We're starting a study on how people read body language from a life-size figure, and we need a full-size female humanoid robot to do the gesturing. It's a single prototype for our own lab, so one this year and probably never a second. It should be between 1.5 and 1.7 m tall, look right in a wig, a short stretch jacket, cropped trousers and socks, and play back stored sequences with no computer attached. It doesn't have to walk or balance. How you hold it up is your call, as long as people facing it mostly see the figure. Robot and support together should stay under 20 kg and stand on 1 x 1 m of level indoor floor.

For the movements: head 50° to either side, trunk 40° to either side, a 20° bow, either arm forward to the horizontal in under two seconds, elbow to a right angle, either leg 40° forward. Wrists and feet should move too, or it reads as a mannequin. Fingers can move together. Each hand should hold 0.1 kg, also with both arms out during the bow.

Each eye has to show a number on one of our three-digit display boards (42 x 50 mm), and each ear carries one of our radio boards (29 x 46 mm); both run on 5 V. It should run for half an hour off the mains lead and recharge from a normal 230 V earthed socket. Someone standing in front must be able to cut the motors, and letting go of the stop must not start anything again. When the motors are cut, the trunk shouldn't crash down. We'll be changing things constantly, so every motor has to come out with hand tools.

---

**What a gesture costs in torque**

The figure never carries its own weight, so the loads are gravity on each limb and on the bowing trunk. Four cases set the drives: an arm held level with 0.1 kg in the hand, a straight leg held forward, a bent knee, and a full bow with both arms out. I estimate 1.9 N m at the shoulder, 4.3 at the hip, 1.8 at the knee and 9.6 at the waist. The pieces must be weighed to confirm these.

Human-looking movement needs three axes each in waist and neck, and six in each arm and leg: 30 in all. With 30 drives inside a slim body, each must bring its own gearbox, driver and position sensor. Hobby servos do. Three sizes cover everything, at 6, 3.2 and 0.3 N m stall, and I count on a third of that for holding.

**Holding it up from behind**

Standing on its own feet is out. The body is about 12.5 kg, and a centre of mass only 50 mm off one ankle asks for 12.5 × 9.81 × 0.05 = 6.1 N m. Two ankle servos together hold 2.1.

So something behind the pelvis carries it. A column on a flat base is simple, but a 4 mm steel plate of 814 × 642 mm weighs 16 kg, which with the body breaks the 20 kg limit. A tripod of 22 × 2 mm stainless tube does the job for far less.

Its apex stands 470 mm behind the hips. At 200 mm, the front tubes would pass only about 90 mm behind the hip line near the knees, where a leg swung 15° back reaches about 120. A 30 × 30 × 2 mm steel arm joins the tripod to the pelvis. The soles hang 12 mm over the floor, and the tripod's feet screw out to restore that gap as the stand settles.

**A waist that can bow**

The largest servo holds 2 N m, so the waist needs gearing. A 16-tooth pinion on a 56-tooth sector gives 6 × 3.5 × 0.95 / 3 = 6.65 N m. That is still short of 9.6.

Gearing alone would take an 81-tooth wheel, which pushes the servo another 19 mm out of the back. I add a tension spring behind the trunk instead. At 25° of bow it pulls 66 N at a lever of 54 mm, which is 3.6 N m, and leaves about 6.0 for the drive. Upright, its line passes 4 mm from the axis, so it hardly disturbs the posture. Rubber stops end the bow and the roll.

At stall the teeth carry 6 N m / 12 mm = 500 N. Over 7 mm of shared face at module 1.5, with a form factor of 0.3, that is about 160 MPa. Pinions are C45 steel, and sectors are 7075-T6 aluminium, which both yield above 300 MPa.

**Legs and arms**

Hip pitch and roll use the same pinion on 38-tooth sectors: 6 × 2.375 × 0.95 / 3 = 4.5 N m for 4.3 needed. The knee is direct, with 2 N m for 1.8.

The ankle is too slim for its motors. The shin narrows to 48 mm, while a standard servo in a fork, as at the elbow, is 64 across. Both servos sit in the calf and work the foot through 20 mm cranks and push rods. Together they pitch it, and against each other they roll it.

The shoulder stays direct too, so the arm has to be light: its panels are 1.2 mm below the shoulder, against 2 elsewhere. Forearm twist and fingers use micro servos, because they sit at the arm's far end and weigh only 14 g each. Single double-row bearings carry shoulder pitch, the arm's twist joints and the head's yaw. The waist's yaw and the thigh's twist have pairs of 30 × 42 × 7 bearings.

**Skeleton inside, skin outside**

Shells could carry the loads, but then every motor change would open a loaded seam. I separate the two. Frames hold the servos and bearings, and thin half panels screw to 6 mm webs and give the clothes their shape. The face has sockets behind the eyes for the display boards, and lobes for the radio boards.

For one robot, moulds make no sense. Frames, panels and the stand's head are sintered from PA12 powder, which needs no supports inside deep pockets. Printed surfaces are not accurate enough for bearings or gears, so those seats are reamed or milled afterwards. Each geared servo sits on lands milled to its measured case with 0.05 mm play a side. The lands take the tooth force, and the ear screws only hold the case down. Where a large servo or a sector drives nylon, steel sleeves let the screws clamp metal on metal. Shafts and most pins are turned steel.

**Power, leads and stopping**

All servos at rated torque draw (12 × 5.4 + 14 × 2.8 + 4 × 0.9) / 3 = 36 A. The 7.4 V, 9 Ah pack in the pelvis gives 45 A. Legs and arms have separate fused rails, each with a relay, and logic has its own 5 V converter. A microcontroller in the chest plays the sequence. The charger rides on the tripod's rear leg.

A start button latches the relays. A stop on the stand and another on a lead in front of the figure both drop them, and releasing either restarts nothing. Servo leads cross the moving joints with slack, and ties on pelvis, waist and chest hold the bundles. A hood keeps the leg's leads off the hip's pitch gears.

**Putting it together, taking it apart**

The pelvis comes first, with hip drives, battery, boards and stand arm. The turntable, waist box, chest and neck go on top. Legs and arms are built on the bench and hung in their yokes. The last panels follow, then clothes, then the tripod.

The battery drops out below after two screws, but the tripod, the trousers and the rear pelvis panel have to come off first. The pivot pins of knees, arms and neck have threaded heads, so they can be drawn out to free a servo. The small pins of the finger blocks are glued in.

**Check against the brief**

- Height 1.5 to 1.7 m: met, 1.60 m.
- Under 20 kg: met by estimate, 16 kg with the stand.
- 1 × 1 m of floor: met, about 0.81 × 0.78 m over feet, head and hanging cord. The stop on its lead lies outside this.
- Support out of sight: largely met. The head and arm are behind the figure, but the front tubes show on both sides of the legs.
- Clothes: to be tested for fit over the moving joints.
- Ranges: met in travel, with head 60°, trunk 45°, bow 25°, arm 120°, elbow 110° and leg 45°. The hip has only about 5% of its torque in hand, so holding a leg up is to be tested.
- Moving wrists, feet and fingers: met, with limits. The wrists twist but don't bend, and the feet have their whole range only with the leg forward, since the soles hang just 12 mm over the floor.
- Arm level in under 2 s: 1.5 s at the planned 60°/s, to be tested under load.
- 0.1 kg a hand, also in the bow: to be tested. Shoulder and waist have roughly 5 and 10% in hand, and the fingers press with only about 0.1 N m / 0.06 m = 1.7 N. Between two faces, 0.1 kg needs friction of 0.98 / (2 × 1.7) = 0.29, so smooth things may call for rubber pads, which aren't drawn.
- Display and radio boards: met in size and voltage. Sockets of 43 × 51 mm take the displays, lobes carry the 29 × 46 mm radio boards, and both get 5 V. Holes, plugs and signals are assumed; please send me the boards' drawings.
- Stored sequences without a computer: the controller is in the chest, but its program has still to be written and tried.
- Half an hour on battery: to be tested. At an expected 10 A or less the pack lasts 54 minutes, but at 36 A only 15.
- Recharging from 230 V: met in the layout, in at least 9 Ah / 4 A = 2.3 hours. Earth and insulation must be measured first.
- Stop from the front: missed. The stop lies on the floor with about 0.5 m of free lead, and needs a lead that reaches a standing person's hand.
- No restart: met in the layout; the latch is to be tested before first use.
- Trunk not crashing down: to be tested. There are no brakes. The spring leaves up to 6.0 N m uncarried, so over 25° at most 6.0 × 0.44 = 2.6 J reaches the rubber stops. If the trunk lands hard, the waist needs a damper. Raised limbs fall. The brief asks this of the trunk only, and a limb's blow stays small: an arm falling from 120° brings at most 1.9 × (1 + sin 30°) = 2.9 J, and a straight leg from 45° forward about 4.3 × tan 22.5° = 1.8 J. Powered machine guards may close on a person with 4 J.
- Motors out with hand tools: missed for the two finger motors, whose glued pins must be broken out. The other 28 are held by screws, though some come out only after a limb or the waist is taken apart. Each glued pin must become a screw with a plain tip, which a driver takes out; its hold in the thin nylon is to be tested.

Two weak spots remain. An upright leg has only about 7° of outward roll and 50° of knee before it meets a front tube, so the sequence must bring the leg forward first. And the stand is light: with the centre of mass about 167 mm inside the nearest tipping edge, a push square to that edge of 16 × 9.81 × 0.167 / 1.25 = 21 N at the shoulder tips it. Visitors must be kept at a distance. Since someone may still stumble against it, safe standing is missed: the tripod needs feet that bolt to the floor and hold against lifting, and the figure then stays in one place. Still to be worked out are the push that it must bear, and anchors, feet, bonded adapters and nylon head for that load. You also have to say whether the floor may be drilled.

The model that follows doesn't have the new finger pins, stop lead and feet yet. I can't release the robot for your study until all three are in.

design.py (build123d, millimetres) builds the pieces and their assembly, and ends with product, the parts list, where each made piece names the folder of its shop programs. Its other words: bodies: what moves as one, the first standing still; joins: how the copies of a body hold; joints: a tree, each at 0 in the pose drawn; stops: copies that meet at the end of a range; loops: pins that close a linkage; couples: gears, screws, belts and cables; springs: their two ends; cables: drawn only; order: each copy with the way it comes from, and how far; show: about six seconds of the product at work; beside: lies by the product; yearly: how many are made in a year; spec: the ratings, loads, sizes and flows of such a product; drives: what moves each axis; tools: tool points with their payload. Part 1 of 6:

FILE: design.py
"""Full-size female humanoid robot: a printed skeleton with 30 hobby servos under printed panels, dressed, on a tripod."""

import math
from collections import defaultdict, namedtuple
from functools import cache

from build123d import *


# ---------------------------------------------------------------- main sizes

HIP_X, HIP_Z = 104, 810
THIGH_X, CAP_LENGTH, THIGH_LENGTH = 97, 105, 220
SHIN_LENGTH, SHIN_SPLAY = 380, 34
ANKLE_STEP = 10  # pitch pin over roll pin
WAIST_Z, WAIST_STEP, WAIST_BACK = 945, 37, 6  # roll axis; pitch axis above and behind it
SHOULDER_X, SHOULDER_Z = 145, 1249
ARM_ANGLE, ARM_LENGTH, ARM_SEAM = 5, 243, 75
CARRY_ANGLE, FOREARM_SEAM, WRIST, KNUCKLE = 7.5, 66, 220, 284
FINGER_ANGLE = 19
NECK_PITCH_Z, NECK_Z, HEAD_Z = 1248, 1302, 1350

WALL = 2  # panels
ARM_WALL = 1.2  # thinner below the shoulder, whose servos hold the arm out without gearing
LAP, LAP_WALL, LAP_PLAY = 3, 1.25, 0.25  # lip behind each panel seam
SEAM = 0.3
CLOTH, STRETCH, HEM = 1, 0.2, 1.5  # cloth stands 1 proud of a panel, and is drawn 0.2 into it
FACING, FACING_W, ZIP_W, SLIDER_W = 0.8, 14, 7, 11  # a second layer of cloth at hems and beside zips
WEB = 6  # the web that two half panels are screwed to
CHEEK, CHEEK_R, END_PLAY = 6, 13, 0.5  # forks
FIT, LEAD_IN = 0.3, 0.4
SLANT = 38  # of the shin's pieces in the printer
PRESS, BOND, RING_FIT = 0.1, 0.3, 0.01  # tight in a reamed hole in nylon; play for epoxy; a pin's play in an inner ring (g6)
SEAT_FIT, RELIEF = 0.05, (0.6, 1.4)  # tight on a bearing's ring, in nylon that is reamed or milled after printing; the reamer's run-out, wider and long
REGISTER_FIT, REGISTER, DEEP_REGISTER = 0.05, 8, 20  # play of a servo's case on milled lands, and of a cap's pilot; the lands' depth, and that beside a geared servo
CLEARANCE = {2: (2.4, 4.4), 2.2: (2.6, 4.8), 2.9: (3.4, 6.4), 3: (3.4, 6.4), 4: (4.5, 8.4), 5: (5.5, 11), 6: (6.6, 12)}  # hole, counterbore
PILOT = {2.2: 1.7, 2.9: 2.3}
PITCH = {2: 0.4, 2.5: 0.45, 3: 0.5, 4: 0.7, 6: 1, 8: 1.25}

MODULE, PINION_TEETH, HIP_TEETH, WAIST_TEETH, GEAR_FACE = 1.5, 16, 38, 56, 12
SHIFT, BACKLASH = 0.3, 0.3  # the pinion's profile is shifted out, the sectors' in; each servo's register is milled from the joint's reamed seat, which sets the mesh
HIP_CENTRES, WAIST_CENTRES = (MODULE * (PINION_TEETH + teeth) / 2 for teeth in (HIP_TEETH, WAIST_TEETH))
PINION_FACE, PINION_BORE, PINION_PILOT, PINION_TURN = 8, 5, (7.95, 1), 180 / PINION_TEETH  # the pilot centres it in the horn; its screws stand half a tooth off
SECTOR_R, SECTOR_CIRCLE, SECTOR_SCREW, SECTOR_PAD = 19, 26, 4, 12  # hub, screw circle, M4, the pad that touches the inner ring
SECTOR_SPAN, SECTOR_FILLET, SECTOR_GAP = 13, 4.5, 1  # teeth that are left of the whole wheel; they pass over the horn's rim
WAIST_PITCH, WAIST_ROLL, SERVO_LEAN = (-10, 25), (-15, 15), 12  # the pitch servo leans forward, clear of the back panel's hem
BUFFER_D, BUFFER_H, BACK_STOP_R = 10, 3, 32  # the rubber stop behind the balanced trunk
STOP_D, STOP_H, STOP_GRIP, BOW_STOP_R, ROLL_STOP_R = 15, 15, 8, 84, 75  # screwed rubber stops for the bow and for both ends of roll
BALANCER_WIRE, BALANCER_D, BALANCER_COILS, BALANCER_FREE = 1.6, 12, 43, 92
BALANCER_ENDS = (12, 80), (24, 202)  # its pins on box and chest, behind and above the pitch axis
BARREL_D = 29

Servo = namedtuple("Servo", "name length width near top ear ear_t bottom span pitch across horn horn_t spline screw screw_l")
LARGE = Servo("Large servo", 65, 30, 16.5, 8, 21, 4, 56, 83, 75, 17, 23, 5, 8, 2.9, 13)
STANDARD = Servo("Standard servo", 40.4, 20, 10.1, 7.5, 17.5, 2.5, 44, 54.5, 49.5, 10, 23, 5, 5.9, 2.9, 9.5)
MICRO = Servo("Micro servo", 22.8, 12.2, 6.1, 8, 15, 2.5, 31, 32.3, 27.8, 0, 12.5, 3.5, 4.8, 2.2, 9.5)
HORN_CIRCLE, MICRO_HORN_CIRCLE, HORN_RECESS = 14, 7, 1.5
HORN_GRIP, TWIST_GRIP, SPIGOT_GRIP, MICRO_GRIP, MICRO_SPIGOT_GRIP = 4, 11.5, 15.5, 3, 13  # under the heads of M3x8, M3x16, M3x20, M2x6 and M2x16
SLEEVES = {3: (3.2, 5, HORN_GRIP), 4: (4.3, 6, CHEEK)}  # steel, pressed into the nylon, so that a screw which carries torque clamps metal on metal
BED, BED_WALL, LEAD_SLOT = 10, 3.7, (3.5, 4.6)  # the slot lets a servo's lead through its bed

Bearing = namedtuple("Bearing", "name bore outside width")
B608, B625 = Bearing("608", 8, 22, 7), Bearing("625", 5, 16, 5)
F608, BEARING_FLANGE = Bearing("F608", 8, 22, 7), (25, 1.5)  # flanged, for a bore that is reamed right through
B6806 = Bearing("6806", 30, 42, 7)  # in pairs
B3801, B3804, B3805 = Bearing("3801", 12, 21, 7), Bearing("3804", 20, 32, 10), Bearing("3805", 25, 37, 10)  # two rows in angular contact, which bear an overhung link alone
LIP = 1.5
CAP_HOLES, MICRO_CAP_HOLES, HOUSING_HOLES = (14, 19.5), (0, 14.5), (16, 24)
CAP_PILOTS, HOUSING_PILOT, PILOT_DEPTH = {LARGE: 41, STANDARD: 36, MICRO: 24.4}, 46, 2  # they centre a bearing over its servo
CUTTERS = {LARGE: 10, STANDARD: 8, MICRO: 8}  # the end mill for each servo's register
HUB_HOLES, ARM_HUB_HOLES, FLANGE = (30, 12), (18, 9), 8
HORN_PLATE, HOUSING_RIB = 3, 5
TWIST_TOP = HORN_PLATE + 2 * B6806.width + HOUSING_RIB + LIP + FLANGE  # horn to the top of a twist hub
CAP_TOP = B3804.width + 2 * LIP  # horn to the link that turns in a bearing cap

CRANK, CRANK_T, BALL_WIDTH, HEEL_POST, STANDOFF_FLATS = 20, 8, 9, 12, 5.5  # ankle linkage
CROSS, ANKLE_CHEEK, BUSH_D, BUSH_FLANGE = 12, 5, 5.5, 0.75

STRIP_X, DRUM_R, TONGUE_R = 52, 102, 38
BOX_X, BOX_FRONT, WAIST_CHEEK_X = 51, -53, 65
GIMBAL_X, GIMBAL_FRONT = 58, -50
EYE_X, EYE_Z, EYE_W, EYE_H, EYE_BACK = 37, 112, 40, 33, -52
EAR_X, EAR_Z, EAR_Y, EAR_W, EAR_H = 77, 45, -13, 29, 46

APEX_Y, APEX_Z = 470, 731  # so far back that the front tubes pass behind the legs' swing
FRONT_FOOT, REAR_FOOT, BALL_Z, FRONT_DROP = (381, -228), (0, 362), 13, 20  # the front legs meet under the rear one
TUBE_D, TUBE_WALL, TUBE_START, TUBE_SHORT = 22, 2, 36, 62  # the tubes start 36 from the apex and end 62 short of the balls
SOCKET_END, SOCKET_D, SOCKET_BOLT, SOCKET_FIT = 104, 36, 78, 0.1  # reamed
STAND_ARM, STAND_ARM_WALL, STAND_ARM_Z = 30, 2, 812
FRAME_BACK, PLATE_T, PLATE_Z, PLATE_HOLES = 76, 4, 18, (30, 30)  # four M6 on 60 x 60
TRAY_W, TRAY_T, TRAY_SIDE = 59, 1.5, 16
TRAY, CLAMP_AT, TERMINAL_COVER, SUPPLY, INLET_COVER = (255, 703), 276, (299, 431), (432, 594), (595, 703)  # along the rear leg

# ---------------------------------------------------------------- skins: rows of (z, x0, x1, y0, y1, n)


def rows(*table):
    """Rows of a symmetric skin, from (z, half width, y0, y1, n)."""
    return [(z, -x, x, y0, y1, n) for z, x, y0, y1, n in table]


PELVIS_ROWS = rows((-58, 108, -22, 30, 2.8), (-52, 131, -42, 52, 2.8), (-40, 148, -58, 72, 2.7), (-20, 152, -73, 89, 2.6), (5, 153, -81, 97, 2.6),
                   (35, 149, -85, 97, 2.6), (74, 136, -84, 91, 2.6), (108, 119, -80, 85, 2.6), (128, 100, -77, 81, 2.6), (143, 81, -74, 78, 2.6))
CAP_ROWS = [(-108, -70, 57, -62, 65, 2.4), (-75, -75, 58, -66, 67, 2.4), (-35, -78, 54, -70, 66, 2.5), (0, -84, 51, -73, 64, 2.6), (42, -88, 48, -75, 62, 2.6)]
THIGH_ROWS = [(-220, -46, 46, -44, 44, 2.6), (-195, -47, 46, -46, 45, 2.55), (-142, -50, 48, -51, 50, 2.4), (-75, -55, 55, -57, 57, 2.4), (3, -63, 64, -62, 65, 2.4)]
SHIN_ROWS = [(-389, 7, 61, -33, 35, 3), (-379, 7, 61, -34, 36, 2.9), (-366, 8, 60, -33, 35, 2.6), (-348, 9, 58, -28, 35, 2.7), (-330, 9, 57, -26, 36, 2.8), (-288, 3, 56, -27, 37, 2.6),
             (-217, -8, 60, -32, 46, 2.4), (-147, -22, 66, -38, 55, 2.4), (-105, -32, 62, -41, 55, 2.4), (-45, -44, 50, -43, 48, 2.6), (0, -46, 46, -44, 44, 2.6), (34, -46, 46, -44, 44, 2.6)]
# The soles hang 12 over the floor, so that the legs swing free when the stand has settled under them
FOOT_ROWS = [(-92, -26, 26, -162, 48, 2.7), (-88, -31, 31, -179, 55, 2.7), (-75, -32, 32, -185, 58, 2.7), (-65, -31, 31, -166, 58, 2.6), (-54, -30, 30, -126, 56, 2.5),
             (-40, -30, 30, -84, 51, 2.4), (-22, -33, 33, -56, 46, 2.4), (-8, -36, 36, -47, 45, 2.7), (5, -36, 36, -44, 44, 2.9)]
CHEST_ROWS = rows((-211, 88, -72, 75, 2.8), (-190, 92, -75, 76, 2.8), (-150, 106, -79, 78, 2.8), (-110, 110, -83, 80, 2.8), (-78, 109, -83, 81, 2.8), (-40, 104, -76, 79, 2.9),
                  (0, 102, -66, 74, 3), (24, 102, -55, 64, 3), (37, 101, -42, 50, 3), (43, 97, -28, 36, 3), (45, 88, -16, 22, 3))
COLLAR_ROWS = rows((-6, 101, -82, 88, 3.2), (48, 83, -70, 85, 3.4), (88, 63, -52, 76, 4))
SHOULDER_ROWS = [(-41, -46, 46, -39, 42, 3.6), (-18, -47, 47, -39, 40, 3.6), (2, -47, 47, -39, 36, 3.6), (18, -46, 46, -33, 29, 3.6), (28, -44, 44, -21, 17, 3.6), (31, -40, 40, -11, 8, 3.6)]
ARM_ROWS = [(-243, -36, 36, -33, 33, 2.6), (-205, -37, 33, -34, 35, 2.5), (-160, -36, 30, -36, 39, 2.4), (-100, -33, 31, -39, 44, 2.5), (-50, -32, 31, -42, 44, 2.8), (0, -32, 32, -43, 43, 3)]
ELBOW_ROWS = [(-84, -13, 34, -26, 27, 2.4), (-68, -17, 34, -26, 27, 2.4), (-50, -30, 37, -30, 31, 2.5), (-28, -37, 38, -32, 33, 2.6), (0, -36, 36, -33, 33, 2.6), (26, -36, 36, -33, 33, 2.6)]
FOREARM_ROWS = [(-284, -15.5, 15.5, -38, 38, 3.2), (-262, -15, 17, -39, 39, 3), (-240, -16, 17, -34, 34, 2.7), (-212, -16, 17, -25, 25, 2.4), (-181, -15, 17, -23, 23, 2.4),
                (-130, -16, 20, -25, 25, 2.4), (-90, -21, 22, -26, 28, 2.4), (-63, -23, 23, -25, 26, 2.3)]
THUMB_ROWS = [(0, -9, 9, -9, 9, 2), (12, -15, 15, -13, 13, 2), (28, -14, 14, -13, 13, 2), (50, -10.5, 10.5, -10, 10, 2), (72, -8.5, 8.5, -8.5, 8.5, 2), (88, -6, 6, -6.5, 6.5, 2)]
THUMB_ROOT, THUMB_TIP = (-2, -12, -216), (-60, -44, -294)
FINGER_ROWS = [(-88, -5, 5, -22, 8, 2.4), (-72, -7, 7, -29, 21, 2.6), (-50, -9, 10, -34, 32, 2.8), (-25, -11, 12, -36, 36, 3), (-8, -12, 12, -36, 36, 3)]
NECK_ROWS = [(-16, -28, 43, -41, 42, 2.8), (-2, -38, 44, -42, 43, 2.4), (16, -44, 44, -43, 43, 2.1), (48, -43, 43, -43, 43, 2)]
HEAD_ROWS = rows((5, 12, -74, -52, 2), (9, 22, -81, -35, 2.1), (17, 34, -84, -5, 2.1), (28, 45, -85, 28, 2.2), (45, 55, -87, 52, 2.3), (70, 62, -87, 72, 2.5),
                 (98, 65, -85, 86, 2.8), (130, 67, -87, 94, 2.8), (160, 67, -87, 94, 2.5))
CROWN = 74
WIG_ROWS = rows((48, 88, -50, 96, 2.3), (72, 93, -72, 105, 2.3), (116, 102, -93, 112, 2.3), (145, 105, -99, 114, 2.3), (182, 97, -98, 110, 2.2), (215, 80, -83, 95, 2.1),
                (238, 50, -54, 64, 2), (247, 26, -26, 36, 2), (250, 7, -4, 12, 2))


# ---------------------------------------------------------------- features

CUT, KEEP = Mode.SUBTRACT, Mode.INTERSECT
X, Y, Z = Vector(1, 0, 0), Vector(0, 1, 0), Vector(0, 0, 1)
FRONT = Plane(origin=(0, 0, 0), x_dir=X, z_dir=-Y)  # sketch in x and z; heights run toward -y
SIDE = Plane.YZ  # sketch in y and z; heights run toward +x
FAR = 400


def turned(deg):
    return math.cos(math.radians(deg)), math.sin(math.radians(deg))


def on(plane, x=0, y=0, z=0, flip=False):
    """A plane like this one through its point x, y, z; flipped, it looks the other way."""
    return Plane(plane.from_local_coords((x, y, z)), plane.x_dir, -plane.z_dir if flip else plane.z_dir)


def grid(plane, xs, ys, z=0, flip=False):
    return [on(plane, x, y, z, flip) for x in xs for y in ys]


def both(size):
    return (-size, size)


def belt(*corners):
    """The face inside a belt round corners (u, v, radius); a negative radius is a hollow."""
    corners = [(Vector(c[0], c[1]), c[2] if len(c) > 2 else 0) for c in corners]
    if sum(a[0].cross(b[0]).Z for a, b in zip(corners, corners[1:] + corners[:1])) < -1e-6:
        corners.reverse()
    spans = []
    for (a, ra), (b, rb) in zip(corners, corners[1:] + corners[:1]):
        way, lean = (b - a).normalized(), (ra - rb) / (b - a).length
        out = Vector(way.Y, -way.X) * math.sqrt(1 - lean * lean) + way * lean
        spans.append((a + out * ra, b + out * rb))
    edges = []
    for (_, radius), before, span in zip(corners, spans[-1:] + spans, spans):
        if radius and (span[0] - before[1]).length > 1e-6:
            edges.append(Edge.make_tangent_arc(before[1], before[1] - before[0], span[0]))
        edges.append(Edge.make_line(*span))
    return Face(Wire(edges))


def plate(at, face, heights, mode=Mode.ADD):
    """Extrudes a face between two heights over a plane."""
    low, high = sorted(heights)
    extrude(at.offset(low) * face, amount=high - low, dir=at.z_dir, mode=mode)


def block(xs, ys, zs, at=Plane.XY, r=0, mode=Mode.ADD):
    """A block between pairs of coordinates, its upright edges rounded to r."""
    (x0, x1), (y0, y1) = sorted(xs), sorted(ys)
    plate(at, belt((x0 + r, y0 + r, r), (x1 - r, y0 + r, r), (x1 - r, y1 - r, r), (x0 + r, y1 - r, r)), zs, mode)


def rods(planes, d, heights):
    low, high = sorted(heights)
    return [Solid.make_cylinder(d / 2, high - low, p.offset(low)) for p in (planes if isinstance(planes, list) else [planes])]


def boss(planes, d, heights, mode=Mode.ADD):
    add(rods(planes, d, heights), mode=mode)


def bore(planes, d, heights):
    boss(planes, d, heights, CUT)


def layer(at, low, high):
    """All that lies between two heights over a plane."""
    return Solid.make_box(2 * FAR, 2 * FAR, high - low, on(at, -FAR, -FAR, low))


def turning(planes, profile, mode=Mode.ADD):
    """Revolves a profile of (diameter, height) corners about the normal of each plane."""
    face = Face(Wire.make_polygon([(d / 2, 0, h) for d, h in profile]))
    add([p * Solid.revolve(face, 360, Axis.Z) for p in (planes if isinstance(planes, list) else [planes])], mode=mode)


def seat(planes, d, depth):
    """A seat with a lead-in, sunk into the face at each plane."""
    turning(planes, [(0, 0), (d + 2 * LEAD_IN, 0), (d, -LEAD_IN), (d, -depth), (0, -depth)], CUT)


def cheek(at, outline, inner, outer):
    """One cheek of a fork between two heights, with a lead-in round its inner face."""
    way = math.copysign(1, outer - inner)
    plate(at, outline, (inner + way * 2 * LEAD_IN, outer))
    extrude(at.offset(inner + way * 2 * LEAD_IN) * outline, amount=2 * LEAD_IN, dir=at.z_dir * -way, taper=45)


def passes(screws, size, grip, sunk=0):
    """Clearance holes for screws whose heads bear on these planes, counterbored if they are sunk."""
    hole, head = CLEARANCE[size]
    turning(screws, [(0, -grip), (hole, -grip), (hole, 0), *([(head, 0), (head, sunk)] if sunk else []), (0, sunk)], CUT)


def tapped(planes, d, depth, drilled):
    """A blind thread, and the rest of its tap drill's hole."""
    core = d - PITCH[d]
    turning(planes, [(0, 0), (d, 0), (d, -depth), (core, -depth), (core, -drilled), (0, -drilled - 0.3 * core)], CUT)


def pilots(screws, size, grip, length):
    bore(screws, PILOT[size], (-grip, -length - 1))


def aslant(piece):
    """A piece that is longer than the printer's room, laid on its diagonal."""
    with BuildPart() as laid:
        add(piece, rotation=(SLANT, 0, 0))
    return laid.part


def mirrored(piece):
    with BuildPart() as other:
        add(mirror(piece, Plane.YZ, mode=Mode.PRIVATE))
    return other.part


# ---------------------------------------------------------------- sculpted skins
# A skin is lofted along z through rows (z, x0, x1, y0, y1, n); n is 2 for an ellipse and more for a fuller section.


def closing(row, depth, fx=1, fy=1):
    """Rows that close a skin over depth beyond a row: in x and y for a dome, in one of them for a barrel."""
    z, x0, x1, y0, y1, n = row
    x, y, rows = (x0 + x1) / 2, (y0 + y1) / 2, [row]
    for angle in (20, 40, 58, 72):
        c, s = turned(angle)
        kx, ky = 1 - fx * (1 - c), 1 - fy * (1 - c)
        rows.append((z + depth * s, x + (x0 - x) * kx, x + (x1 - x) * kx, y + (y0 - y) * ky, y + (y1 - y) * ky, n))
    return rows if depth > 0 else rows[::-1]


def eased(rows, count):
    """Rows at even steps, on curves that pass through the given ones without overshoot."""
    steps = [math.hypot(b[0] - a[0], max(abs(v - u) for u, v in zip(a[1:5], b[1:5]))) for a, b in zip(rows, rows[1:])]
    rates = [[(v - u) / h for u, v in zip(a, b)] for a, b, h in zip(rows, rows[1:], steps)]
    slopes = [rates[0], *([2 * p * q / (p + q) if p * q > 0 else 0 for p, q in zip(a, b)] for a, b in zip(rates, rates[1:])), rates[-1]]
    out = []
    for i in range(count):
        s, k = i * sum(steps) / (count - 1), 0
        while k < len(steps) - 1 and s > steps[k]:
            s, k = s - steps[k], k + 1
        t, h = s / steps[k], steps[k]
        out.append([(1 + 2 * t) * (1 - t) ** 2 * a + t * (1 - t) ** 2 * h * p + t * t * (3 - 2 * t) * b + t * t * (t - 1) * h * q for a, b, p, q in zip(rows[k], rows[k + 1], slopes[k], slopes[k + 1])])
    return out


def bump(*offsets):
    return math.exp(-sum(u * u for u in offsets))


def skin(rows, inset=0, shut=(False, False), relief=None, around=20, along=14, crowd=0, at=Plane.XY):
    """The solid inside a skin, inset by a wall. An end that is shut moves in with the wall; at an open one a panel's inside runs past.
    relief(point, angle) moves each point of the skin; crowd draws the points of a section toward its front."""
    net = []
    for z, x0, x1, y0, y1, n in eased(rows, along):
        ring = []
        for k in range(around):
            even = 360 * (k + 0.5) / around + 90
            angle = even - crowd * turned(even + 90)[1]
            c, s = turned(angle)
            full = (abs(c) ** n + abs(s) ** n) ** (-1 / n)
            point = Vector((x0 + x1 + (x1 - x0) * full * c) / 2, (y0 + y1 + (y1 - y0) * full * s) / 2, z)
            ring.append(relief(point, angle) if relief else point)
        net.append(ring)
    wires = []
    for i, ring in enumerate(net):
        below, above, points = net[max(i - 1, 0)], net[min(i + 1, along - 1)], []
        for k, point in enumerate(ring):
            normal = (ring[(k + 1) % around] - ring[k - 1]).cross(above[k] - below[k]).normalized()
            moved = point - normal * inset
            if i in (0, along - 1):
                moved = Vector(moved.X, moved.Y, point.Z + (1 if i == 0 else -1) * (inset if shut[i > 0] else -0.2 * inset * (inset > STRETCH)))
            points.append(at.from_local_coords(moved))
        wires.append(Wire([Edge.make_spline(points, periodic=True, parameters=list(range(around + 1)))]))
    return Solid.make_loft(wires)


@cache
def hollow(outer, inner):
    """The wall between two skins; where both end in one plane it is open."""
    ends = [solid.faces().filter_by(GeomType.PLANE) for solid in (outer, inner)]
    faces = [solid.faces().filter_by(GeomType.BSPLINE)[0] for solid in (outer, inner)]
    for out, within in zip(*ends):
        faces += [Face(out.outer_wire(), [within.outer_wire()])] if out.is_coplanar(Plane(within)) else [out, within]
    return Solid(Shell(faces)) if len(faces) < 6 else outer - inner


# ---------------------------------------------------------------- links and servo seats
# Each link has a frame; those of the limbs are the left ones. A servo's plane lies on the face of its horn.


def within(frame, plane):
    return Plane(frame.location * plane.location)


def leaning(plane, angle):
    """The plane swung outward about its y, as a limb that hangs from it."""
    return Plane(plane.location * Rot(0, -angle, 0))


def opposite(plane):
    flip = lambda v: Vector(-v.X, v.Y, v.Z)
    return Plane(flip(plane.origin), flip(plane.x_dir), flip(plane.z_dir))


def facing(origin, normal, x_dir):
    return Plane(origin=origin, x_dir=x_dir, z_dir=normal)


def spun(plane, angle):
    """The plane turned about its normal."""
    return Plane(plane.location * Rot(0, 0, angle))


def fork_span(servo):
    """From the horn to the outer face of the idler bearing behind the servo."""
    return servo.bottom + END_PLAY + LIP + (B608.width if servo is LARGE else B625.width if servo is STANDARD else 3)


PELVIS = Plane.XY.offset(HIP_Z)
HIP = on(PELVIS, HIP_X)
THIGH = on(PELVIS, THIGH_X, 0, -CAP_LENGTH)
SHIN = THIGH.offset(-THIGH_LENGTH)
FOOT = on(SHIN, SHIN_SPLAY, 0, -SHIN_LENGTH)
WAIST = Plane.XY.offset(WAIST_Z)
CHEST = Plane.XY.offset(SHOULDER_Z)
SHOULDER = on(CHEST, SHOULDER_X)
ARM = leaning(SHOULDER, ARM_ANGLE)
ELBOW = ARM.offset(-ARM_LENGTH)
FOREARM = leaning(ELBOW, CARRY_ANGLE)
FINGER = leaning(FOREARM.offset(-KNUCKLE), -FINGER_ANGLE)
NECK = Plane.XY.offset(NECK_Z)
HEAD = Plane.XY.offset(HEAD_Z)

HIP_PITCH_AXIS = facing((56.5, 0, 0), X, -Y)  # in the pelvis; x points at the pinion
HIP_PITCH_SERVO = facing(on(HIP_PITCH_AXIS, HIP_CENTRES).origin, X, -Z)
WAIST_YAW_SERVO = facing((0, 0, 83), Z, X)
HIP_ROLL_AXIS = facing((0, -22, 0), -Y, -Z)  # in the hip
HIP_ROLL_SERVO = facing(on(HIP_ROLL_AXIS, HIP_CENTRES).origin, -Y, Z)
THIGH_TWIST_SERVO = facing((0, 0, -TWIST_TOP), Z, X)  # in the thigh
KNEE_SERVO = facing((fork_span(LARGE) / 2, 0, -THIGH_LENGTH), X, -Z)
ANKLE_SERVOS = {"inner": facing((12, 0, -122), -X, -Z), "outer": facing((38, 0, -185), X, -Z)}  # in the shin
WAIST_ROLL_AXIS = facing((0, -28, 0), -Y, Z)  # in the waist
WAIST_ROLL_SERVO = facing(on(WAIST_ROLL_AXIS, WAIST_CENTRES).origin, -Y, -Z)
WAIST_PITCH_AXIS = facing((BOX_X + END_PLAY - GEAR_FACE, WAIST_BACK, WAIST_STEP), X, Y)
WAIST_PITCH_SERVO = spun(facing(on(WAIST_PITCH_AXIS, WAIST_CENTRES).origin, X, -Z), SERVO_LEAN)
WAIST_PITCH_SPAN = 2 * BOX_X + END_PLAY - GEAR_FACE
SHOULDER_PITCH_SERVO = facing((92, 0, 0), X, Z)  # in the chest
NECK_PITCH_SERVO = facing((fork_span(STANDARD) / 2, 0, NECK_PITCH_Z - SHOULDER_Z), X, Z)
NECK_ROLL_SERVO = facing((0, -fork_span(STANDARD) / 2, 0), -Y, -X)  # in the neck
NECK_YAW_SERVO = facing((0, 0, 58), Z, -Y)
SHOULDER_ROLL_SERVO = facing((0, -fork_span(LARGE) / 2, 0), -Y, Z)  # in the arm
ARM_FLOOR = -66
ARM_TWIST_SERVO = facing((0, 0, ARM_FLOOR - FLANGE - CAP_TOP), Z, -Y)
ELBOW_SERVO = facing((fork_span(STANDARD) / 2, 0, -ARM_LENGTH), X, -Z)
FOREARM_TWIST_SERVO = facing((0, 0, -72), Z, -Y)  # in the forearm
FINGER_SERVO = facing((0, -fork_span(MICRO) / 2, -KNUCKLE), -Y, -Z)


def seen_from(frame, other, plane):
    """A plane of the other link, in this link's frame."""
    return Plane(frame.location.inverse() * other.location * plane.location)


def ring_of(at, circle, z, count=4):
    return [on(at, circle / 2 * c, circle / 2 * s, z) for c, s in (turned(360 * (k + 0.5) / count) for k in range(count))]


def corners(at, holes, z, flip=False):
    return grid(at, sorted(set(both(holes[0]))), sorted(set(both(holes[1]))), z, flip)


def ear_screws(at, servo):
    middle = servo.near - servo.length / 2
    return corners(on(at, middle), (servo.pitch / 2, servo.across / 2), servo.ear_t - servo.ear)


def horn_screws(at, servo, grip):
    return ring_of(at, MICRO_HORN_CIRCLE, grip, 2) if servo is MICRO else ring_of(at, HORN_CIRCLE, grip)


def sector_screws(axis):
    return ring_of(axis, SECTOR_CIRCLE, GEAR_FACE + CHEEK)


def behind(at, span):
    """The face that looks the other way, so far behind a horn."""
    return on(at, z=-span, flip=True)


def pin_face(at, span):
    """The outside of the cheek that is pinned to the idler."""
    return behind(at, span + END_PLAY + CHEEK)


def barrel_faces(axis, span):
    return [axis.offset(-END_PLAY), behind(axis, span)]


def lead_outlet(at, servo):
    """Where the lead leaves a case, looking along it: low in the long end, or in a micro servo's floor."""
    end = servo.near - servo.length
    if servo is MICRO:
        return facing(on(at, end + 2.5, 0, 1 - servo.bottom).origin, -at.z_dir, at.y_dir)
    return facing(on(at, end + 1, 0, 3.5 - servo.bottom).origin, -at.x_dir, at.y_dir)


# Half panels: the plane that they part on looks toward the half with the screws' heads; then where the screws stand on it.
INWARD, BACKWARD = facing((0, 0, 0), -X, -Y), facing((0, 0, 0), Y, -X)  # on both, the second coordinate is the height
SHIN_LINE = leaning(on(Plane.XY, 6), math.degrees(math.atan2(SHIN_SPLAY - 6, SHIN_LENGTH)))
Split = namedtuple("Split", "plane screws")
PELVIS_SPLIT = Split(BACKWARD.offset(5), [(u, v) for x, v in ((30, -40), (76, 109)) for u in both(x)])
CAP_SPLIT = Split(BACKWARD.offset(4), [(47, -88), (-36, -88)])
THIGH_SEAM = -65
UPPER_THIGH_SPLIT = Split(INWARD, [(40, -42), (-40, -42)])
LOWER_THIGH_SPLIT = Split(INWARD, [(0, -100), (0, -145)])
SHIN_SPLIT = Split(within(SHIN_LINE, INWARD), [(0, -71), (0, -230), (0, -310)])
FOOT_SPLIT = Split(INWARD, [(-22, -63), (85, -72)])
CHEST_SPLIT = Split(BACKWARD, [(u, v) for v in (-62, -135) for u in both(82)])
ARM_SPLIT = Split(INWARD, [(0, -150), (0, -185)])
ELBOW_SPLIT = Split(within(leaning(Plane.XY, CARRY_ANGLE), INWARD), [(16, -56), (-16, -56)])
FOREARM_SPLIT = Split(INWARD, [(0, -125), (0, -183)])
HAND_SPLIT = Split(INWARD, [(-6, -230), (-6, -249)])
NECK_SPLIT = Split(BACKWARD, [(-31, 25), (31, 25)])
HEAD_SPLIT = Split(BACKWARD.offset(17), [(-34, 78), (34, 78), (0, 175)])
FLOOR = 3  # under the head of a panel screw


def panel_screws(split):
    return [on(split.plane, u, v, WEB / 2 + FLOOR) for u, v in split.screws]


# ---------------------------------------------------------------- features of the joints


def servo_bed(at, servo, walls=0, wall=BED_WALL):
    """The plate that a servo's ears lie on, with side walls down to a depth under the horn."""
    middle, half = servo.near - servo.length / 2, servo.width / 2 + FIT + wall
    ends = (middle - servo.span / 2 - 1.5, middle + servo.span / 2 + (0.5 if servo is MICRO else 1.5))
    block(ends, both(half), (-servo.ear, -servo.ear - (8 if servo is MICRO else BED)), at, 5)
    if walls:
        for y in both(1):
            block((ends[0] + 5, ends[1] - 5), (y * (half - wall), y * half), (-servo.ear - 1, -walls), at)


def servo_pocket(at, servo, way_in=30):
    """Room for the case and its way in, with a lead-in; a slot and a notch for the lead; pilot holes for the ear screws."""
    middle, half, end, floor = servo.near - servo.length / 2, servo.width / 2 + FIT, servo.near - servo.length, -servo.bottom - END_PLAY
    box = lambda xs, y, zs: Solid.make_box(xs[1] - xs[0], 2 * y, zs[1] - zs[0], on(at, xs[0], -y, zs[0]))
    mouth = Face.make_rect(servo.length + 2 * (FIT + LEAD_IN), 2 * (half + LEAD_IN), on(at, middle, 0, -servo.ear, True))
    room = [box((end - FIT, servo.near + FIT), half, (floor, way_in)), box((middle - servo.span / 2 - FIT, middle + servo.span / 2 + FIT), half + LEAD_IN, (-servo.ear, way_in)),
            Solid.extrude_taper(mouth, at.z_dir * -LEAD_IN, 45), *rods(at, servo.horn + 1, (-servo.horn_t - 1, way_in))]
    if servo is not MICRO:
        room += [box((end - LEAD_SLOT[0], middle), LEAD_SLOT[1] / 2, (floor, -servo.ear)), box((end - 7, middle), 3, (floor, floor + 7.5))]
    add(room + rods(ear_screws(at, servo), PILOT[servo.screw], (-servo.ear_t, -servo.screw_l - 1)), mode=CUT)


def register(at, servo, depth=REGISTER):
    """Lands with a lead-in on the four walls of a pocket, which are milled to the measured case. They stop short of the corners and of the lead's slot."""
    middle, corner = on(at, servo.near - servo.length / 2, 0, -servo.ear), CUTTERS[servo] / 2 + 0.5
    side, end, slot = servo.length / 2 - corner, servo.width / 2 - corner, LEAD_SLOT[1] / 2
    lands = [(angle, servo.width / 2, both(side), depth) for angle in both(90)] + [(0, servo.length / 2, both(end), REGISTER)]
    lands += [(180, servo.length / 2, span, REGISTER) for span in ([both(end)] if servo is MICRO else [(slot, end), (-slot, -end)])]
    for angle, reach, span, deep in lands:
        face, wall = reach + REGISTER_FIT, reach + FIT + LEAD_IN
        plate(within(spun(middle, angle), FRONT), belt((wall, 0), (face, face - wall), (face, -deep), (wall, -deep)), span)


def bearing_seat(faces, bearing, deep=0, sunk=0):
    """A seat with a lead-in, a relief for the reamer and a shoulder for the outer ring; the shoulder's bore goes on to deep."""
    d, width, through, deep = bearing.outside - SEAT_FIT, bearing.width + sunk, bearing.outside - 3, sunk + (deep or bearing.width + LIP)
    turning(faces, [(0, 0), (d + 2 * LEAD_IN, 0), (d, -LEAD_IN), (d, RELIEF[1] - width), (d + RELIEF[0], RELIEF[1] - width), (d + RELIEF[0], -width), (through, -width), (through, -deep), (0, -deep)], CUT)


def idler_of(servo):
    return B608 if servo is LARGE else B625


def pivot_bed(at, servo, wall=BED_WALL):
    """A servo bed with a wall behind the case, which carries the fork's second cheek."""
    span, half = fork_span(servo), servo.width / 2 + FIT + wall
    servo_bed(at, servo, servo.bottom + END_PLAY, wall)
    plate(at, belt((0, 0, half), (-half, half), (-half, -half)), (-servo.bottom - END_PLAY, -span))


def pivot_pocket(at, servo):
    servo_pocket(at, servo)
    if servo is MICRO:
        seat(behind(at, fork_span(servo)), 2 + FIT, LIP + 3)
    else:
        bearing_seat(behind(at, fork_span(servo)), idler_of(servo))


def pin_hole(face, d, depth):
    seat(face, d, depth)


def idler_cheek(at, span, bearing, thick=CHEEK):
    """The pad that faces the idler's inner ring, and the hole for the pin."""
    boss(at, bearing.bore * 1.5, (-span - FIT, -span - END_PLAY - 1))
    pin_hole(behind(at, span + END_PLAY + thick), bearing.bore, thick + END_PLAY)


def sleeved(screws, size, sunk=0):
    """Holes for the steel sleeves round screws whose heads bear on these planes."""
    (_, d, length), head = SLEEVES[size], CLEARANCE[size][1]
    turning(screws, [(0, -length), (d - PRESS, -length), (d - PRESS, -LEAD_IN), (d + LEAD_IN, 0), *([(head, 0), (head, sunk)] if sunk else []), (0, sunk)], CUT)


def fork_holes(at, servo):
    if servo is LARGE:
        sleeved(horn_screws(at, servo, HORN_GRIP), 3, CHEEK)
    else:
        passes(horn_screws(at, servo, HORN_GRIP), 3, HORN_GRIP, CHEEK)
    idler_cheek(at, fork_span(servo), idler_of(servo))


def sector_holes(axis):
    sleeved(sector_screws(axis), SECTOR_SCREW)
    pin_hole(axis.offset(GEAR_FACE + CHEEK), B608.bore, CHEEK)


def barrel_seats(axis, span, through=True):
    bearing_seat(barrel_faces(axis, span), B608, 14)
    if through:
        bore(axis, B608.bore + 2, (-END_PLAY, -span))


def rails(at, servo, holes, top=0, inside=12.5):
    """Two rails beside the servo, which carry a bearing cap."""
    for y in both(1):
        block(both(holes[0] + (6.5 if servo is MICRO else 4.5)), (y * inside, y * (holes[1] + (3.5 if servo is MICRO else 4))), (top, -servo.ear - 8), at, 1.5)


def piloted_pocket(at, servo, pilot=0, top=0):
    """A servo's pocket between rails. Its register, and the recess in the rails that takes the cap's pilot, are milled in one set-up."""
    servo_pocket(at, servo)
    register(at, servo)
    seat(at.offset(top), (pilot or CAP_PILOTS[servo]) + REGISTER_FIT, PILOT_DEPTH + FIT)


def geared_pocket(at, servo, depth=DEEP_REGISTER, way_in=30):
    """The register takes the teeth's force, and the ear screws only hold the case down."""
    servo_pocket(at, servo, way_in)
    register(at, servo, depth)


def piloted_seat(face, bearing, pilot, deep=0):
    """A ring that stands out of a face, round the mouth of a bearing's seat."""
    turning(face, [(0, 0), (pilot, 0), (pilot, PILOT_DEPTH - LEAD_IN), (pilot - 2 * LEAD_IN, PILOT_DEPTH), (0, PILOT_DEPTH)])
    bearing_seat(face.offset(PILOT_DEPTH), bearing, deep, PILOT_DEPTH)


def cap_screws(at):
    return corners(at, CAP_HOLES, 5.5)


def micro_cap_screws(at):
    return corners(at, MICRO_CAP_HOLES, 4)


def housing_screws(at):
    return corners(at, HOUSING_HOLES, HORN_PLATE + 5)


def spigot(at, bearing, start, end):
    """A spigot that passes through bearings from end down to start, with a shoulder for the inner ring."""
    d, shoulder = bearing.bore + SEAT_FIT, bearing.bore + 0.3 * (bearing.outside - bearing.bore)
    turning(at, [(0, start), (d - 2 * LEAD_IN, start), (d, start + LEAD_IN), (d, end), (shoulder, end), (shoulder, end + 2 * LIP + 1), (0, end + 2 * LIP + 1)])


def spigot_holes(at, sunk, grip=SPIGOT_GRIP):
    passes(horn_screws(at, STANDARD, grip), 3, grip, sunk)


def web_holes(split):
    bore([on(split.plane, u, v) for u, v in split.screws], CLEARANCE[2.9][0], both(WEB))


def lug(split, *outline):
    plate(split.plane, belt(*outline), both(WEB / 2))


def half_panel(form, split, side, heights, wall=WALL):
    """One half of a hollow panel, with bosses that reach the link's web. The half that takes the screws' tips has a lip under the seam."""
    plane, spots = split.plane, [on(split.plane, u, v) for u, v in split.screws]
    bosses = rods(spots, 10 if side > 0 else 8, (side * WEB / 2, side * FAR))
    add(form(0).split(plane.offset(side * SEAM / 2), Keep.TOP if side > 0 else Keep.BOTTOM))
    if side > 0:
        add(form(wall).cut(*bosses), mode=CUT)
        passes(panel_screws(split), 2.9, FLOOR, FAR)
    else:
        add(form(wall + LAP_PLAY) & layer(plane, -LAP - 1, LAP))
        add(form(wall).cut(layer(plane, -LAP, FAR), *bosses), mode=CUT)
        add((form(wall + LAP_PLAY + LAP_WALL) & layer(plane, -LAP - 2, LAP + 1)).cut(*bosses), mode=CUT)
        pilots(panel_screws(split), 2.9, FLOOR + WEB, 16)
    block(both(FAR), both(FAR), heights, mode=KEEP)


def garment(form, heights=None):
    add(hollow(form(-CLOTH), form(STRETCH)))
    if heights:
        block(both(FAR), both(FAR), heights, mode=KEEP)


def second_layer(form, thick=FACING):
    return hollow(form(-CLOTH - thick), form(-CLOTH))


def dressed(inset):
    """Whether a skin at this inset is a face of the cloth."""
    return inset <= -CLOTH or inset == STRETCH


def swell(point, centre, amount):
    """The point moved away from the limb's middle."""
    return point + Vector(point.X - centre, point.Y, 0).normalized() * amount


def ramp(value, start, end):
    t = min(max((value - start) / (end - start), 0), 1)
    return t * t * (3 - 2 * t)


def folds(point, low, high, pitch, slant=0.0):
    """The height of the folds that cloth throws between two heights."""
    return 1.6 * ramp(point.Z, low, low + pitch) * ramp(point.Z, high, high - pitch) * math.sin(math.pi * (point.Z + slant * point.X + 0.12 * point.Y) / pitch) ** 2


# ---------------------------------------------------------------- the figure: skins, and the openings that the joints need


@cache
def pelvis_form(inset):
    return skin(PELVIS_ROWS, inset, (True, False), around=32, along=18)


def waistline():
    plate(FRONT, belt((-50, 126), (50, 126), (84, 140), (120, 140), (120, 160), (-120, 160), (-120, 140), (-84, 140)), both(FAR), CUT)


def pelvis_openings():
    waistline()
    for side in both(1):
        plate(SIDE, belt((0, 0, DRUM_R + 1), (0, -120, DRUM_R + 1)), (side * STRIP_X, side * FAR), CUT)
    stand_openings()


def stand_openings():
    arm = STAND_ARM_Z - HIP_Z
    block(both(17), (arm - 17, arm + 17), (70, FAR), BACKWARD, 4, CUT)  # stand arm
    block(both(39), (POWER_BOARD.origin.Z - 2, POWER_BOARD.origin.Z + 18), (60, FAR), BACKWARD, 4, CUT)  # the three plugs of the stand's leads


TONGUE = [(0, 0, TONGUE_R), (-48, -63), (46, -40)]


def drum_openings():
    """In the pelvis' frame: what is left is one drum, open below, with a cut-out in which the thigh's tongue rolls."""
    boss(SIDE, 2 * DRUM_R - 1, (STRIP_X + 1.5, FAR), KEEP)
    block(both(FAR), both(FAR), (-36, -FAR), mode=CUT)
    plate(on(FRONT, HIP_X), belt((0, 0, TONGUE_R + 2), (-62, -60), (62, -60), (62, -8)), (26, FAR), CUT)


@cache
def cap_form(inset):
    return skin(CAP_ROWS, inset, along=10)


CROTCH_TRIM = (2, 6)  # off the cap's inner edge under the cloth, across and down: it passes the pelvis' strip with the leg forward and inward


def cap_openings(across=0, down=0):
    inner = (-FAR, -80 - down), (-78, -76 - down), (TONGUE[1][0] + across, TONGUE[1][1])
    plate(FRONT, belt(*inner, (0, -50), TONGUE[2], (70, -34), (70, 60), (-FAR, 60)), (28, -FAR), CUT)
    plate(FRONT, belt(*inner, (0, 0, -TONGUE_R), TONGUE[2], (70, -34), (70, 60), (-FAR, 60)), (28, FAR), CUT)


def hinge_end(at, band, radius, flexed, lean):
    """Opens the sides of a link's round end for the other link's tongues. The joint closes toward u = flexed, where the edge leans up."""
    c, s = turned(lean)
    outline = [(-90, 1), (-90, -90), (90, -90), (90 * c, 90 * s + 2), (0, 2)]
    outline = [(flexed * u, v) for u, v in outline]
    for side in both(1):
        plate(at, belt(*outline), (side * band, side * FAR), CUT)
        bore(at, 2 * radius + 3, (side * band, side * FAR))


def hinge_socket(at, band, radius, flexed, lean, rim, throat, slope):
    """Opens a link's top for the other link's round end, and leaves a round tongue on each side."""
    c, s = turned(lean)
    toward = lambda *outline: belt(*[(flexed * u, v) for u, v in outline])
    plate(at, toward((-90, -rim), (-5, -rim), (-5, -throat), (90, -throat - 90 * slope), (90, 90), (-90, 90)), both(band + 1.5), CUT)
    wedge = toward((-90, -1), (0, -1), (90 * c, -90 * s - 1), (90, 90), (-90, 90)) - Face(Wire.make_circle(radius))
    plate(at, wedge.face(), both(FAR), CUT)


KNEE_BAND, ELBOW_BAND, SHOULDER_BAND = 31.5, 24.5, 31.5


@cache
def thigh_form(inset):
    crease = lambda p, angle: swell(p, 0, folds(p, -190, -8, 30, 0.25) if dressed(inset) else 0)
    return skin(closing(THIGH_ROWS[0], -44, 0.7) + THIGH_ROWS[1:], inset, (True, False), crease, along=56 if dressed(inset) else 28)


def thigh_openings():
    hinge_end(on(SIDE, 0, -THIGH_LENGTH), KNEE_BAND, 30, 1, 45)


CUFF = -135


@cache
def shin_form(inset):
    def flare(p, angle):
        return swell(p, 15, ramp(p.Z, -30, CUFF) * (6 - 4 * turned(angle)[0]) + folds(p, CUFF, -40, 28, -0.4) if dressed(inset) else 0)

    return skin(SHIN_ROWS, inset, relief=flare, along=64 if dressed(inset) else 36)


def shin_openings():
    hinge_socket(SIDE, KNEE_BAND, 30, 1, 45, 21, 47, 0.1)


@cache
def foot_form(inset):
    last = lambda p, angle: Vector(p.X * (1 + 0.22 * bump((p.Y + 130) / 55)) - 0.07 * p.Y * ramp(p.Z, 0, -60), p.Y, p.Z)
    return skin(FOOT_ROWS, inset, (True, False), last, around=36, along=20)


@cache
def chest_form(inset):
    def bust(p, angle):
        x = abs(p.X)
        rise = bump((x - 62) / 40, (p.Z + 78) / (46 if p.Z > -78 else 34))
        if dressed(inset) and x < 62:  # cloth spans between the breasts
            rise += 0.75 * (bump((p.Z + 78) / (46 if p.Z > -78 else 34)) - rise) * ramp(x, 62, 10)
        return p + Vector(0.1 * p.X / 62, -1, 0) * (29 * rise * ramp(-p.Y, 0, 45))

    return skin(CHEST_ROWS, inset, (False, True), bust, around=48, along=26, crowd=14)


def chest_openings(sill=1):
    block(both(GIMBAL_X + 3), (-FAR, 64), (sill, FAR), r=2, mode=CUT)
    for side in both(1):  # for the shoulder's bearing cap, and the leads that swing round it
        bore(SIDE, 72, (side * 80, side * FAR))


NECKLINE = [(0, -25), (12, 0), (30, 17), (49, 41), (61, 90)]


def neckline():
    plate(FRONT, belt(*NECKLINE, *[(-x, z) for x, z in NECKLINE[:0:-1]]), (0, FAR), CUT)


@cache
def shoulder_form(inset):
    return skin(SHOULDER_ROWS, inset, (False, True), around=24, along=12, at=SIDE)


def shoulder_openings():
    block((SHOULDER_ROWS[0][0] + 1, FAR), both(FAR), both(FAR), mode=KEEP)
    plate(FRONT, belt((-FAR, -FAR), (FAR, -FAR), (FAR, FAR), (-6, FAR), (-6, 34.5), (-FAR, 10)), both(SHOULDER_BAND + 1.5), CUT)
    turning(SIDE, [(74, -41), (FAR, -41), (FAR, -36.5), (104, -36.5)], CUT)


@cache
def arm_form(inset):
    return skin(closing(ARM_ROWS[0], -33, 0.7) + ARM_ROWS[1:-1] + closing(ARM_ROWS[-1], 32, 1, 0.06), inset, (True, True), along=40)


def arm_top_openings():
    for side in both(1):
        block(both(FAR), (side * SHOULDER_BAND, side * FAR), (-44, FAR), mode=CUT)
    plate(SIDE, belt((13, -44, 7), (13, -30, 7)), (0, -FAR), CUT)  # the arm's leads


def arm_openings():
    hinge_end(on(SIDE, 0, -ARM_LENGTH), ELBOW_BAND, 22, -1, 55)


@cache
def elbow_form(inset):
    def flare(p, angle):
        return swell(p, 5, ramp(p.Z, -30, -80) * (9.5 - 5.5 * turned(angle)[0]) + folds(p, -84, -30, 18, 0.2) if dressed(inset) else 0)

    return skin(ELBOW_ROWS, inset, relief=flare, along=28 if dressed(inset) else 14)


ELBOW_THROAT = 37


def elbow_openings(end, throat=ELBOW_THROAT):
    hinge_socket(SIDE, ELBOW_BAND, 22, -1, 55, 17, throat, 0.42)
    block(both(FAR), both(FAR), (-end, -FAR), leaning(Plane.XY, CARRY_ANGLE), mode=CUT)


@cache
def forearm_form(inset):
    return skin(closing(FOREARM_ROWS[0], -15.5, 1, 0.08)[1 if inset else 0:] + FOREARM_ROWS[1:], inset, (True, False), along=36)


def wrist_arch(gap):
    return belt((0, -WRIST, 15 + gap), (-90, -WRIST - 80), (-90, -FAR), (90, -FAR), (90, -WRIST - 80))


@cache
def thumb(inset):
    way = Vector(THUMB_TIP) - Vector(THUMB_ROOT)
    return skin(THUMB_ROWS[1:] if inset else THUMB_ROWS[:-1] + closing(THUMB_ROWS[-1], 12), inset, around=12, along=22, at=Plane(THUMB_ROOT, z_dir=way))


FINGER_SEAM = 0.4  # wide and deep


@cache
def finger_form(inset):
    return skin(FINGER_ROWS if inset > FINGER_SEAM else closing(FINGER_ROWS[0], -9) + FINGER_ROWS[1:], inset, (True, False), along=16)


@cache
def neck_form(inset):
    return skin(NECK_ROWS, inset, around=22, along=12)

@cache
def skull(inset, modelled=False):
    def features(p, angle):
        if p.Y > 0:
            return p
        x, z = abs(p.X), p.Z
        nose = (3 + 18 * ramp(z, 126, 80)) * ramp(z, 67, 79) * ramp(z, 140, 118) * bump(x / (6 + 3 * ramp(z, 115, 80)))
        wings = 6 * bump((x - 11) / 5, (z - 77) / 6)
        return p - Y * (nose + wings + 3 * bump(x / 24, (z - 46) / 15) + 3 * bump(x / 17, (z - 19) / 9) + 3 * bump((x - 40) / 18, (z - 78) / 16))

    net = dict(relief=features, around=56, along=64, crowd=34) if modelled else dict(around=24, along=30)
    return skin(HEAD_ROWS[:-1] + closing(HEAD_ROWS[-1], CROWN), inset, (True, True), **net)


@cache
def head_form(inset, modelled=False):
    """The skull, on the top of the neck."""
    return skull(inset, modelled).fuse(Solid.make_cylinder(NECK_ROWS[-1][2] - inset, 64 + inset, Plane.XY.offset(-inset)))


def lips():
    """Upper and lower lip, lofted from corner to corner of the mouth."""
    lip = lambda z, high, bow: [(x, -88 + x * x / 62 - out, -76 + x * x / 62, z + min(0, k * high) - 0.6, z + max(0, k * high) + 0.6, 2.2)
                                for x, k, out in ((-24, 0.05, -2), (-16, 0.5, 3), (-6, 1, 6), (0, bow, 6.5), (6, 1, 6), (16, 0.5, 3), (24, 0.05, -2))]
    return [skin(lip(z, high, bow), around=12, along=17, at=SIDE) for z, high, bow in ((45.2, 11, 0.85), (44.8, -11, 1.05))]


# ---------------------------------------------------------------- bought parts


def servo_case(servo):
    middle, collar = servo.near - servo.length / 2, -servo.horn_t - 1
    with BuildPart() as case:
        block((servo.near, servo.near - servo.length), both(servo.width / 2), (-servo.top, -servo.bottom), r=1)
        for z in (-servo.ear - 3, 6 - servo.bottom):  # seams between lid, middle and floor
            with BuildSketch(Plane.XY.offset(z)):
                with Locations((middle, 0)):
                    Rectangle(servo.length + 1, servo.width + 1)
                    Rectangle(servo.length - 0.8, servo.width - 0.8, mode=CUT)
            extrude(amount=0.4, mode=CUT)
        block((middle - servo.span / 2, middle + servo.span / 2), both(servo.width * 0.44), (-servo.ear, servo.ear_t - servo.ear), r=servo.width / 8)
        bore(ear_screws(Plane.XY, servo), CLEARANCE[servo.screw][0], (0, -servo.ear_t))
        boss(Plane.XY, servo.spline * 2.2, (collar, -servo.top))
        boss(on(Plane.XY, -servo.spline * 1.3), servo.spline * 1.4, (collar - 0.3, -servo.top))
        bore(Plane.XY, servo.spline + 0.1, (0, collar - 6))
        block(both(2.3), both(1), (-0.5, 1), lead_outlet(Plane.XY, servo), mode=CUT)
    return case.part


def servo_output(servo):
    """The output shaft with its metal disc horn."""
    recess, deep = (servo.spline, HORN_RECESS) if servo is LARGE else (servo.spline * 0.7, 1)
    with BuildPart() as output:
        turning(Plane.XY, [(0, -deep), (recess, -deep), (recess, 0), (servo.horn, 0), (servo.horn, -servo.horn_t), (servo.spline, -servo.horn_t), (servo.spline, -servo.horn_t - 6.8), (0, -servo.horn_t - 6.8)])
        bore(horn_screws(Plane.XY, servo, 0), 2 if servo is MICRO else 3, (0, -servo.horn_t))
    return output.part


@cache
def make_large_servo_case():
    return servo_case(LARGE)


@cache
def make_large_servo_output():
    return servo_output(LARGE)


@cache
def make_standard_servo_case():
    return servo_case(STANDARD)


@cache
def make_standard_servo_output():
    return servo_output(STANDARD)


@cache
def make_micro_servo_case():
    return servo_case(MICRO)


@cache
def make_micro_servo_output():
    return servo_output(MICRO)


@cache
def make_ring(bearing, outer):
    race = bearing.bore + 0.32 * (bearing.outside - bearing.bore)
    with BuildPart() as ring:
        boss(Plane.XY, bearing.outside if outer else race, (0, bearing.width))
        if outer and bearing is F608:
            boss(Plane.XY, BEARING_FLANGE[0], (bearing.width - BEARING_FLANGE[1], bearing.width))
        bore(Plane.XY, race + 0.6 if outer else bearing.bore, (0, bearing.width))
    return ring.part


@cache
def make_tapping_screw(d, length):
    head, high = {2.2: (4.2, 1.83), 2.9: (5.5, 2.41)}[d]
    with BuildPart() as screw:
        turning(Plane.XY, [(0, -length), (0.2 * d, -length), (d, 0.8 * d - length), (d, 0), (head, 0), (head, 0.58 * high), (0.66 * head, high), (0, high)])
        for xs, ys in ((both(d / 2), both(d / 8)), (both(d / 8), both(d / 2))):
            block(xs, ys, (0.4 * high, high), mode=CUT)
    return screw.part


@cache
def make_socket_screw(d, length, button=False):
    head, high, key = (1.9 * d, 0.55 * d, {3: 2, 4: 2.5}[d]) if button else {2: (3.8, 2, 1.5), 3: (5.5, 3, 2.5), 5: (8.5, 5, 4), 6: (10, 6, 5)}[d]
    crown = [(head, 0.15 * high), (0.91 * head, 0.4 * high), (0.49 * head, high)] if button else [(head, 0.9 * high), (0.9 * head, high)]
    with BuildPart() as screw:
        turning(Plane.XY, [(0, -length), (0.77 * d, -length), (d, 0.12 * d - length), (d, 0), (head, 0), *crown, (0, high)])
        with BuildSketch(Plane.XY.offset(high)):
            RegularPolygon(key / 2, 6, major_radius=False)
        extrude(amount=-0.55 * high, mode=CUT)
    return screw.part


LOCK_NUTS = {3: (5.5, 2.4, 4), 4: (7, 3.2, 5), 5: (8, 4.7, 6.2)}


@cache
def make_lock_nut(d):
    flats, hexagon, high = LOCK_NUTS[d]
    with BuildPart() as nut:
        with BuildSketch():
            RegularPolygon(flats / 2, 6, major_radius=False)
        extrude(amount=hexagon)
        turning(Plane.XY, [(0, 0), (0.94 * flats, 0), (0.94 * flats, hexagon), (0.8 * flats, high), (0, high)])
        bore(Plane.XY, d, (0, high))
    return nut.part


THIN_NUT, FOOT_NUT = 2, 4


@cache
def make_thin_nut(d, flats, high):
    with BuildPart() as nut:
        with BuildSketch():
            RegularPolygon(flats / 2, 6, major_radius=False)
            Circle(d / 2, mode=CUT)
        extrude(amount=high)
    return nut.part


Clip = namedtuple("Clip", "groove outside thick slot")  # DIN 6799, and the width of its groove
HIP_CLIP, ANKLE_CLIP = Clip(6, 12, 0.7, 0.8), Clip(3.2, 7, 0.6, 0.7)


@cache
def make_clip(clip):
    """It is open toward +x."""
    mouth = 0.42 * clip.groove
    with BuildPart() as ring:
        with BuildSketch():
            Circle(clip.outside / 2)
            Circle(clip.groove / 2, mode=CUT)
            with Locations((clip.outside / 2, 0)):
                Rectangle(clip.outside, 2 * mouth, mode=CUT)
        extrude(amount=clip.thick)
    return ring.part


SPRING_PIN, SPRING_PIN_L = 5, 20  # ISO 8752


@cache
def make_spring_pin():
    with BuildPart() as pin:
        turning(Plane.XY, [(3, 0), (4.4, 0), (SPRING_PIN, -1), (SPRING_PIN, 1 - SPRING_PIN_L), (4.4, -SPRING_PIN_L), (3, -SPRING_PIN_L)])
        block((0, SPRING_PIN), both(0.3), (0, -SPRING_PIN_L), mode=CUT)
    return pin.part


INSERT_D, INSERT_L, INSERT_HOLE = 8.1, 12.7, 8  # heat-set M6, over the roots of its knurl; the maker's hole


@cache
def make_threaded_insert():
    with BuildPart() as insert:
        turning(Plane.XY, [(6, 0), (INSERT_D, 0), (INSERT_D, 2 - INSERT_L), (7.8, 2 - INSERT_L), (7.8, -INSERT_L), (6, -INSERT_L)])
    return insert.part


BUNDLE, TIE_T, TIE_EYE, TIE_REACH = 7.6, 1, 1.5, 12  # a tie grips each harness between its plugs and its slack
TIE_RING = on(FRONT, TIE_REACH, BUNDLE / 2 + TIE_T + 0.2)


@cache
def make_cable_tie():
    with BuildPart() as tie:
        plate(Plane.XY, belt((0, 0, 3.4), (8, -2.4), (8, 2.4)), (0, TIE_EYE))
        block((4, 8.2), both(2.4), (0, 5), r=0.8)
        boss(TIE_RING, BUNDLE + 2 * TIE_T, both(1.25))
        bore(TIE_RING, BUNDLE, both(3))
        bore(Plane.XY, CLEARANCE[2.9][0], (0, TIE_EYE))
    return tie.part


def tie_pilots(at):
    pilots([at.offset(TIE_EYE), opposite(at).offset(TIE_EYE)], 2.9, TIE_EYE, 9.5)


@cache
def make_buffer():
    with BuildPart() as buffer:
        turning(Plane.XY, [(0, 0), (BUFFER_D, 0), (0.84 * BUFFER_D, -BUFFER_H), (0, -BUFFER_H)])
    return buffer.part


STOP_THREAD = 5


@cache
def make_rubber_stop():
    """A rubber cylinder on a steel plate, which is tapped M4."""
    with BuildPart() as stop:
        turning(Plane.XY, [(4, 0), (STOP_D, 0), (STOP_D, 0.5 - STOP_H), (STOP_D - 1, -STOP_H), (0, -STOP_H), (0, -STOP_THREAD), (4, -STOP_THREAD)])
    return stop.part


@cache
def make_sleeve(inside, outside, heights):
    with BuildPart() as sleeve:
        boss(Plane.XY, outside, heights)
        if inside:
            bore(Plane.XY, inside, heights)
    return sleeve.part


@cache
def make_ankle_bush():
    with BuildPart() as bush:
        turning(Plane.XY, [(4.05, BUSH_FLANGE), (9.5, BUSH_FLANGE), (9.5, 0), (BUSH_D, 0), (BUSH_D, BUSH_FLANGE - 4), (4.05, BUSH_FLANGE - 4)])
    return bush.part


def make_standoff(length):  # tapped M3 right through
    up = (Align.CENTER, Align.CENTER, Align.MIN)
    with BuildPart() as post:
        Cylinder(0.59 * STANDOFF_FLATS, length, align=up)
        chamfer(post.edges().filter_by(GeomType.CIRCLE), 0.08 * STANDOFF_FLATS)
        with BuildSketch():
            RegularPolygon(STANDOFF_FLATS / 2, 6, major_radius=False, rotation=30)
        extrude(amount=length, mode=KEEP)
        bore(Plane.XY, 3, (0, length))
    return post.part


LINK_BALL, LINK_SHANK, LINK_THREAD = 7, 19, 8


@cache
def make_ball_link_eye():
    with BuildPart() as eye:
        boss(SIDE, 11, both(1.6))
        turning(Plane.XY, [(0, 4), (3, 4), (7, 9), (7, LINK_SHANK), (0, LINK_SHANK)])
        bore(Plane.XY, 4, (LINK_THREAD, LINK_SHANK))
        Sphere(LINK_BALL / 2 + 0.05, rotation=(0, 90, 0), mode=CUT)
    return eye.part


@cache
def make_ball_link_ball():
    with BuildPart() as ball:
        Sphere(LINK_BALL / 2)
        boss(Plane.XY, 4, both(BALL_WIDTH / 2))
        bore(Plane.XY, 3, both(BALL_WIDTH))
    return ball.part


BATTERY, BATTERY_AT = (69, 38, 56), (0, 41, 10)  # six 18650 cells, 2S3P


def make_battery():
    with BuildPart() as pack:
        Box(*BATTERY)
        fillet(pack.edges().filter_by(Axis.X), 9)
    return pack.part


CONTROLLER_HOLES = [(-36.8, -24.1), (-35.5, 24.1), (45.7, -24.1), (39.4, 24.1)]  # Arduino Mega 2560
PCB = 1.6


def make_controller():
    with BuildPart() as board:
        block(both(50.8), both(26.7), (0, PCB), r=1)
        bore([on(Plane.XY, x, y) for x, y in CONTROLLER_HOLES], 3.2, (0, PCB))
        for xs, ys, high in (((-57, -41), (5.5, 17.5), 11), ((-52.5, -39), (-23.5, -14.5), 11), ((-32, 36), (22.9, 25.4), 8.5), ((-24, 42), (-25.4, -22.9), 8.5), ((43, 48), (-20, 25), 8.5), ((3, 17), (-6, 8), 1.2)):
            block(xs, ys, (PCB, PCB + high))  # USB, supply jack, three rows of sockets, processor
    return board.part
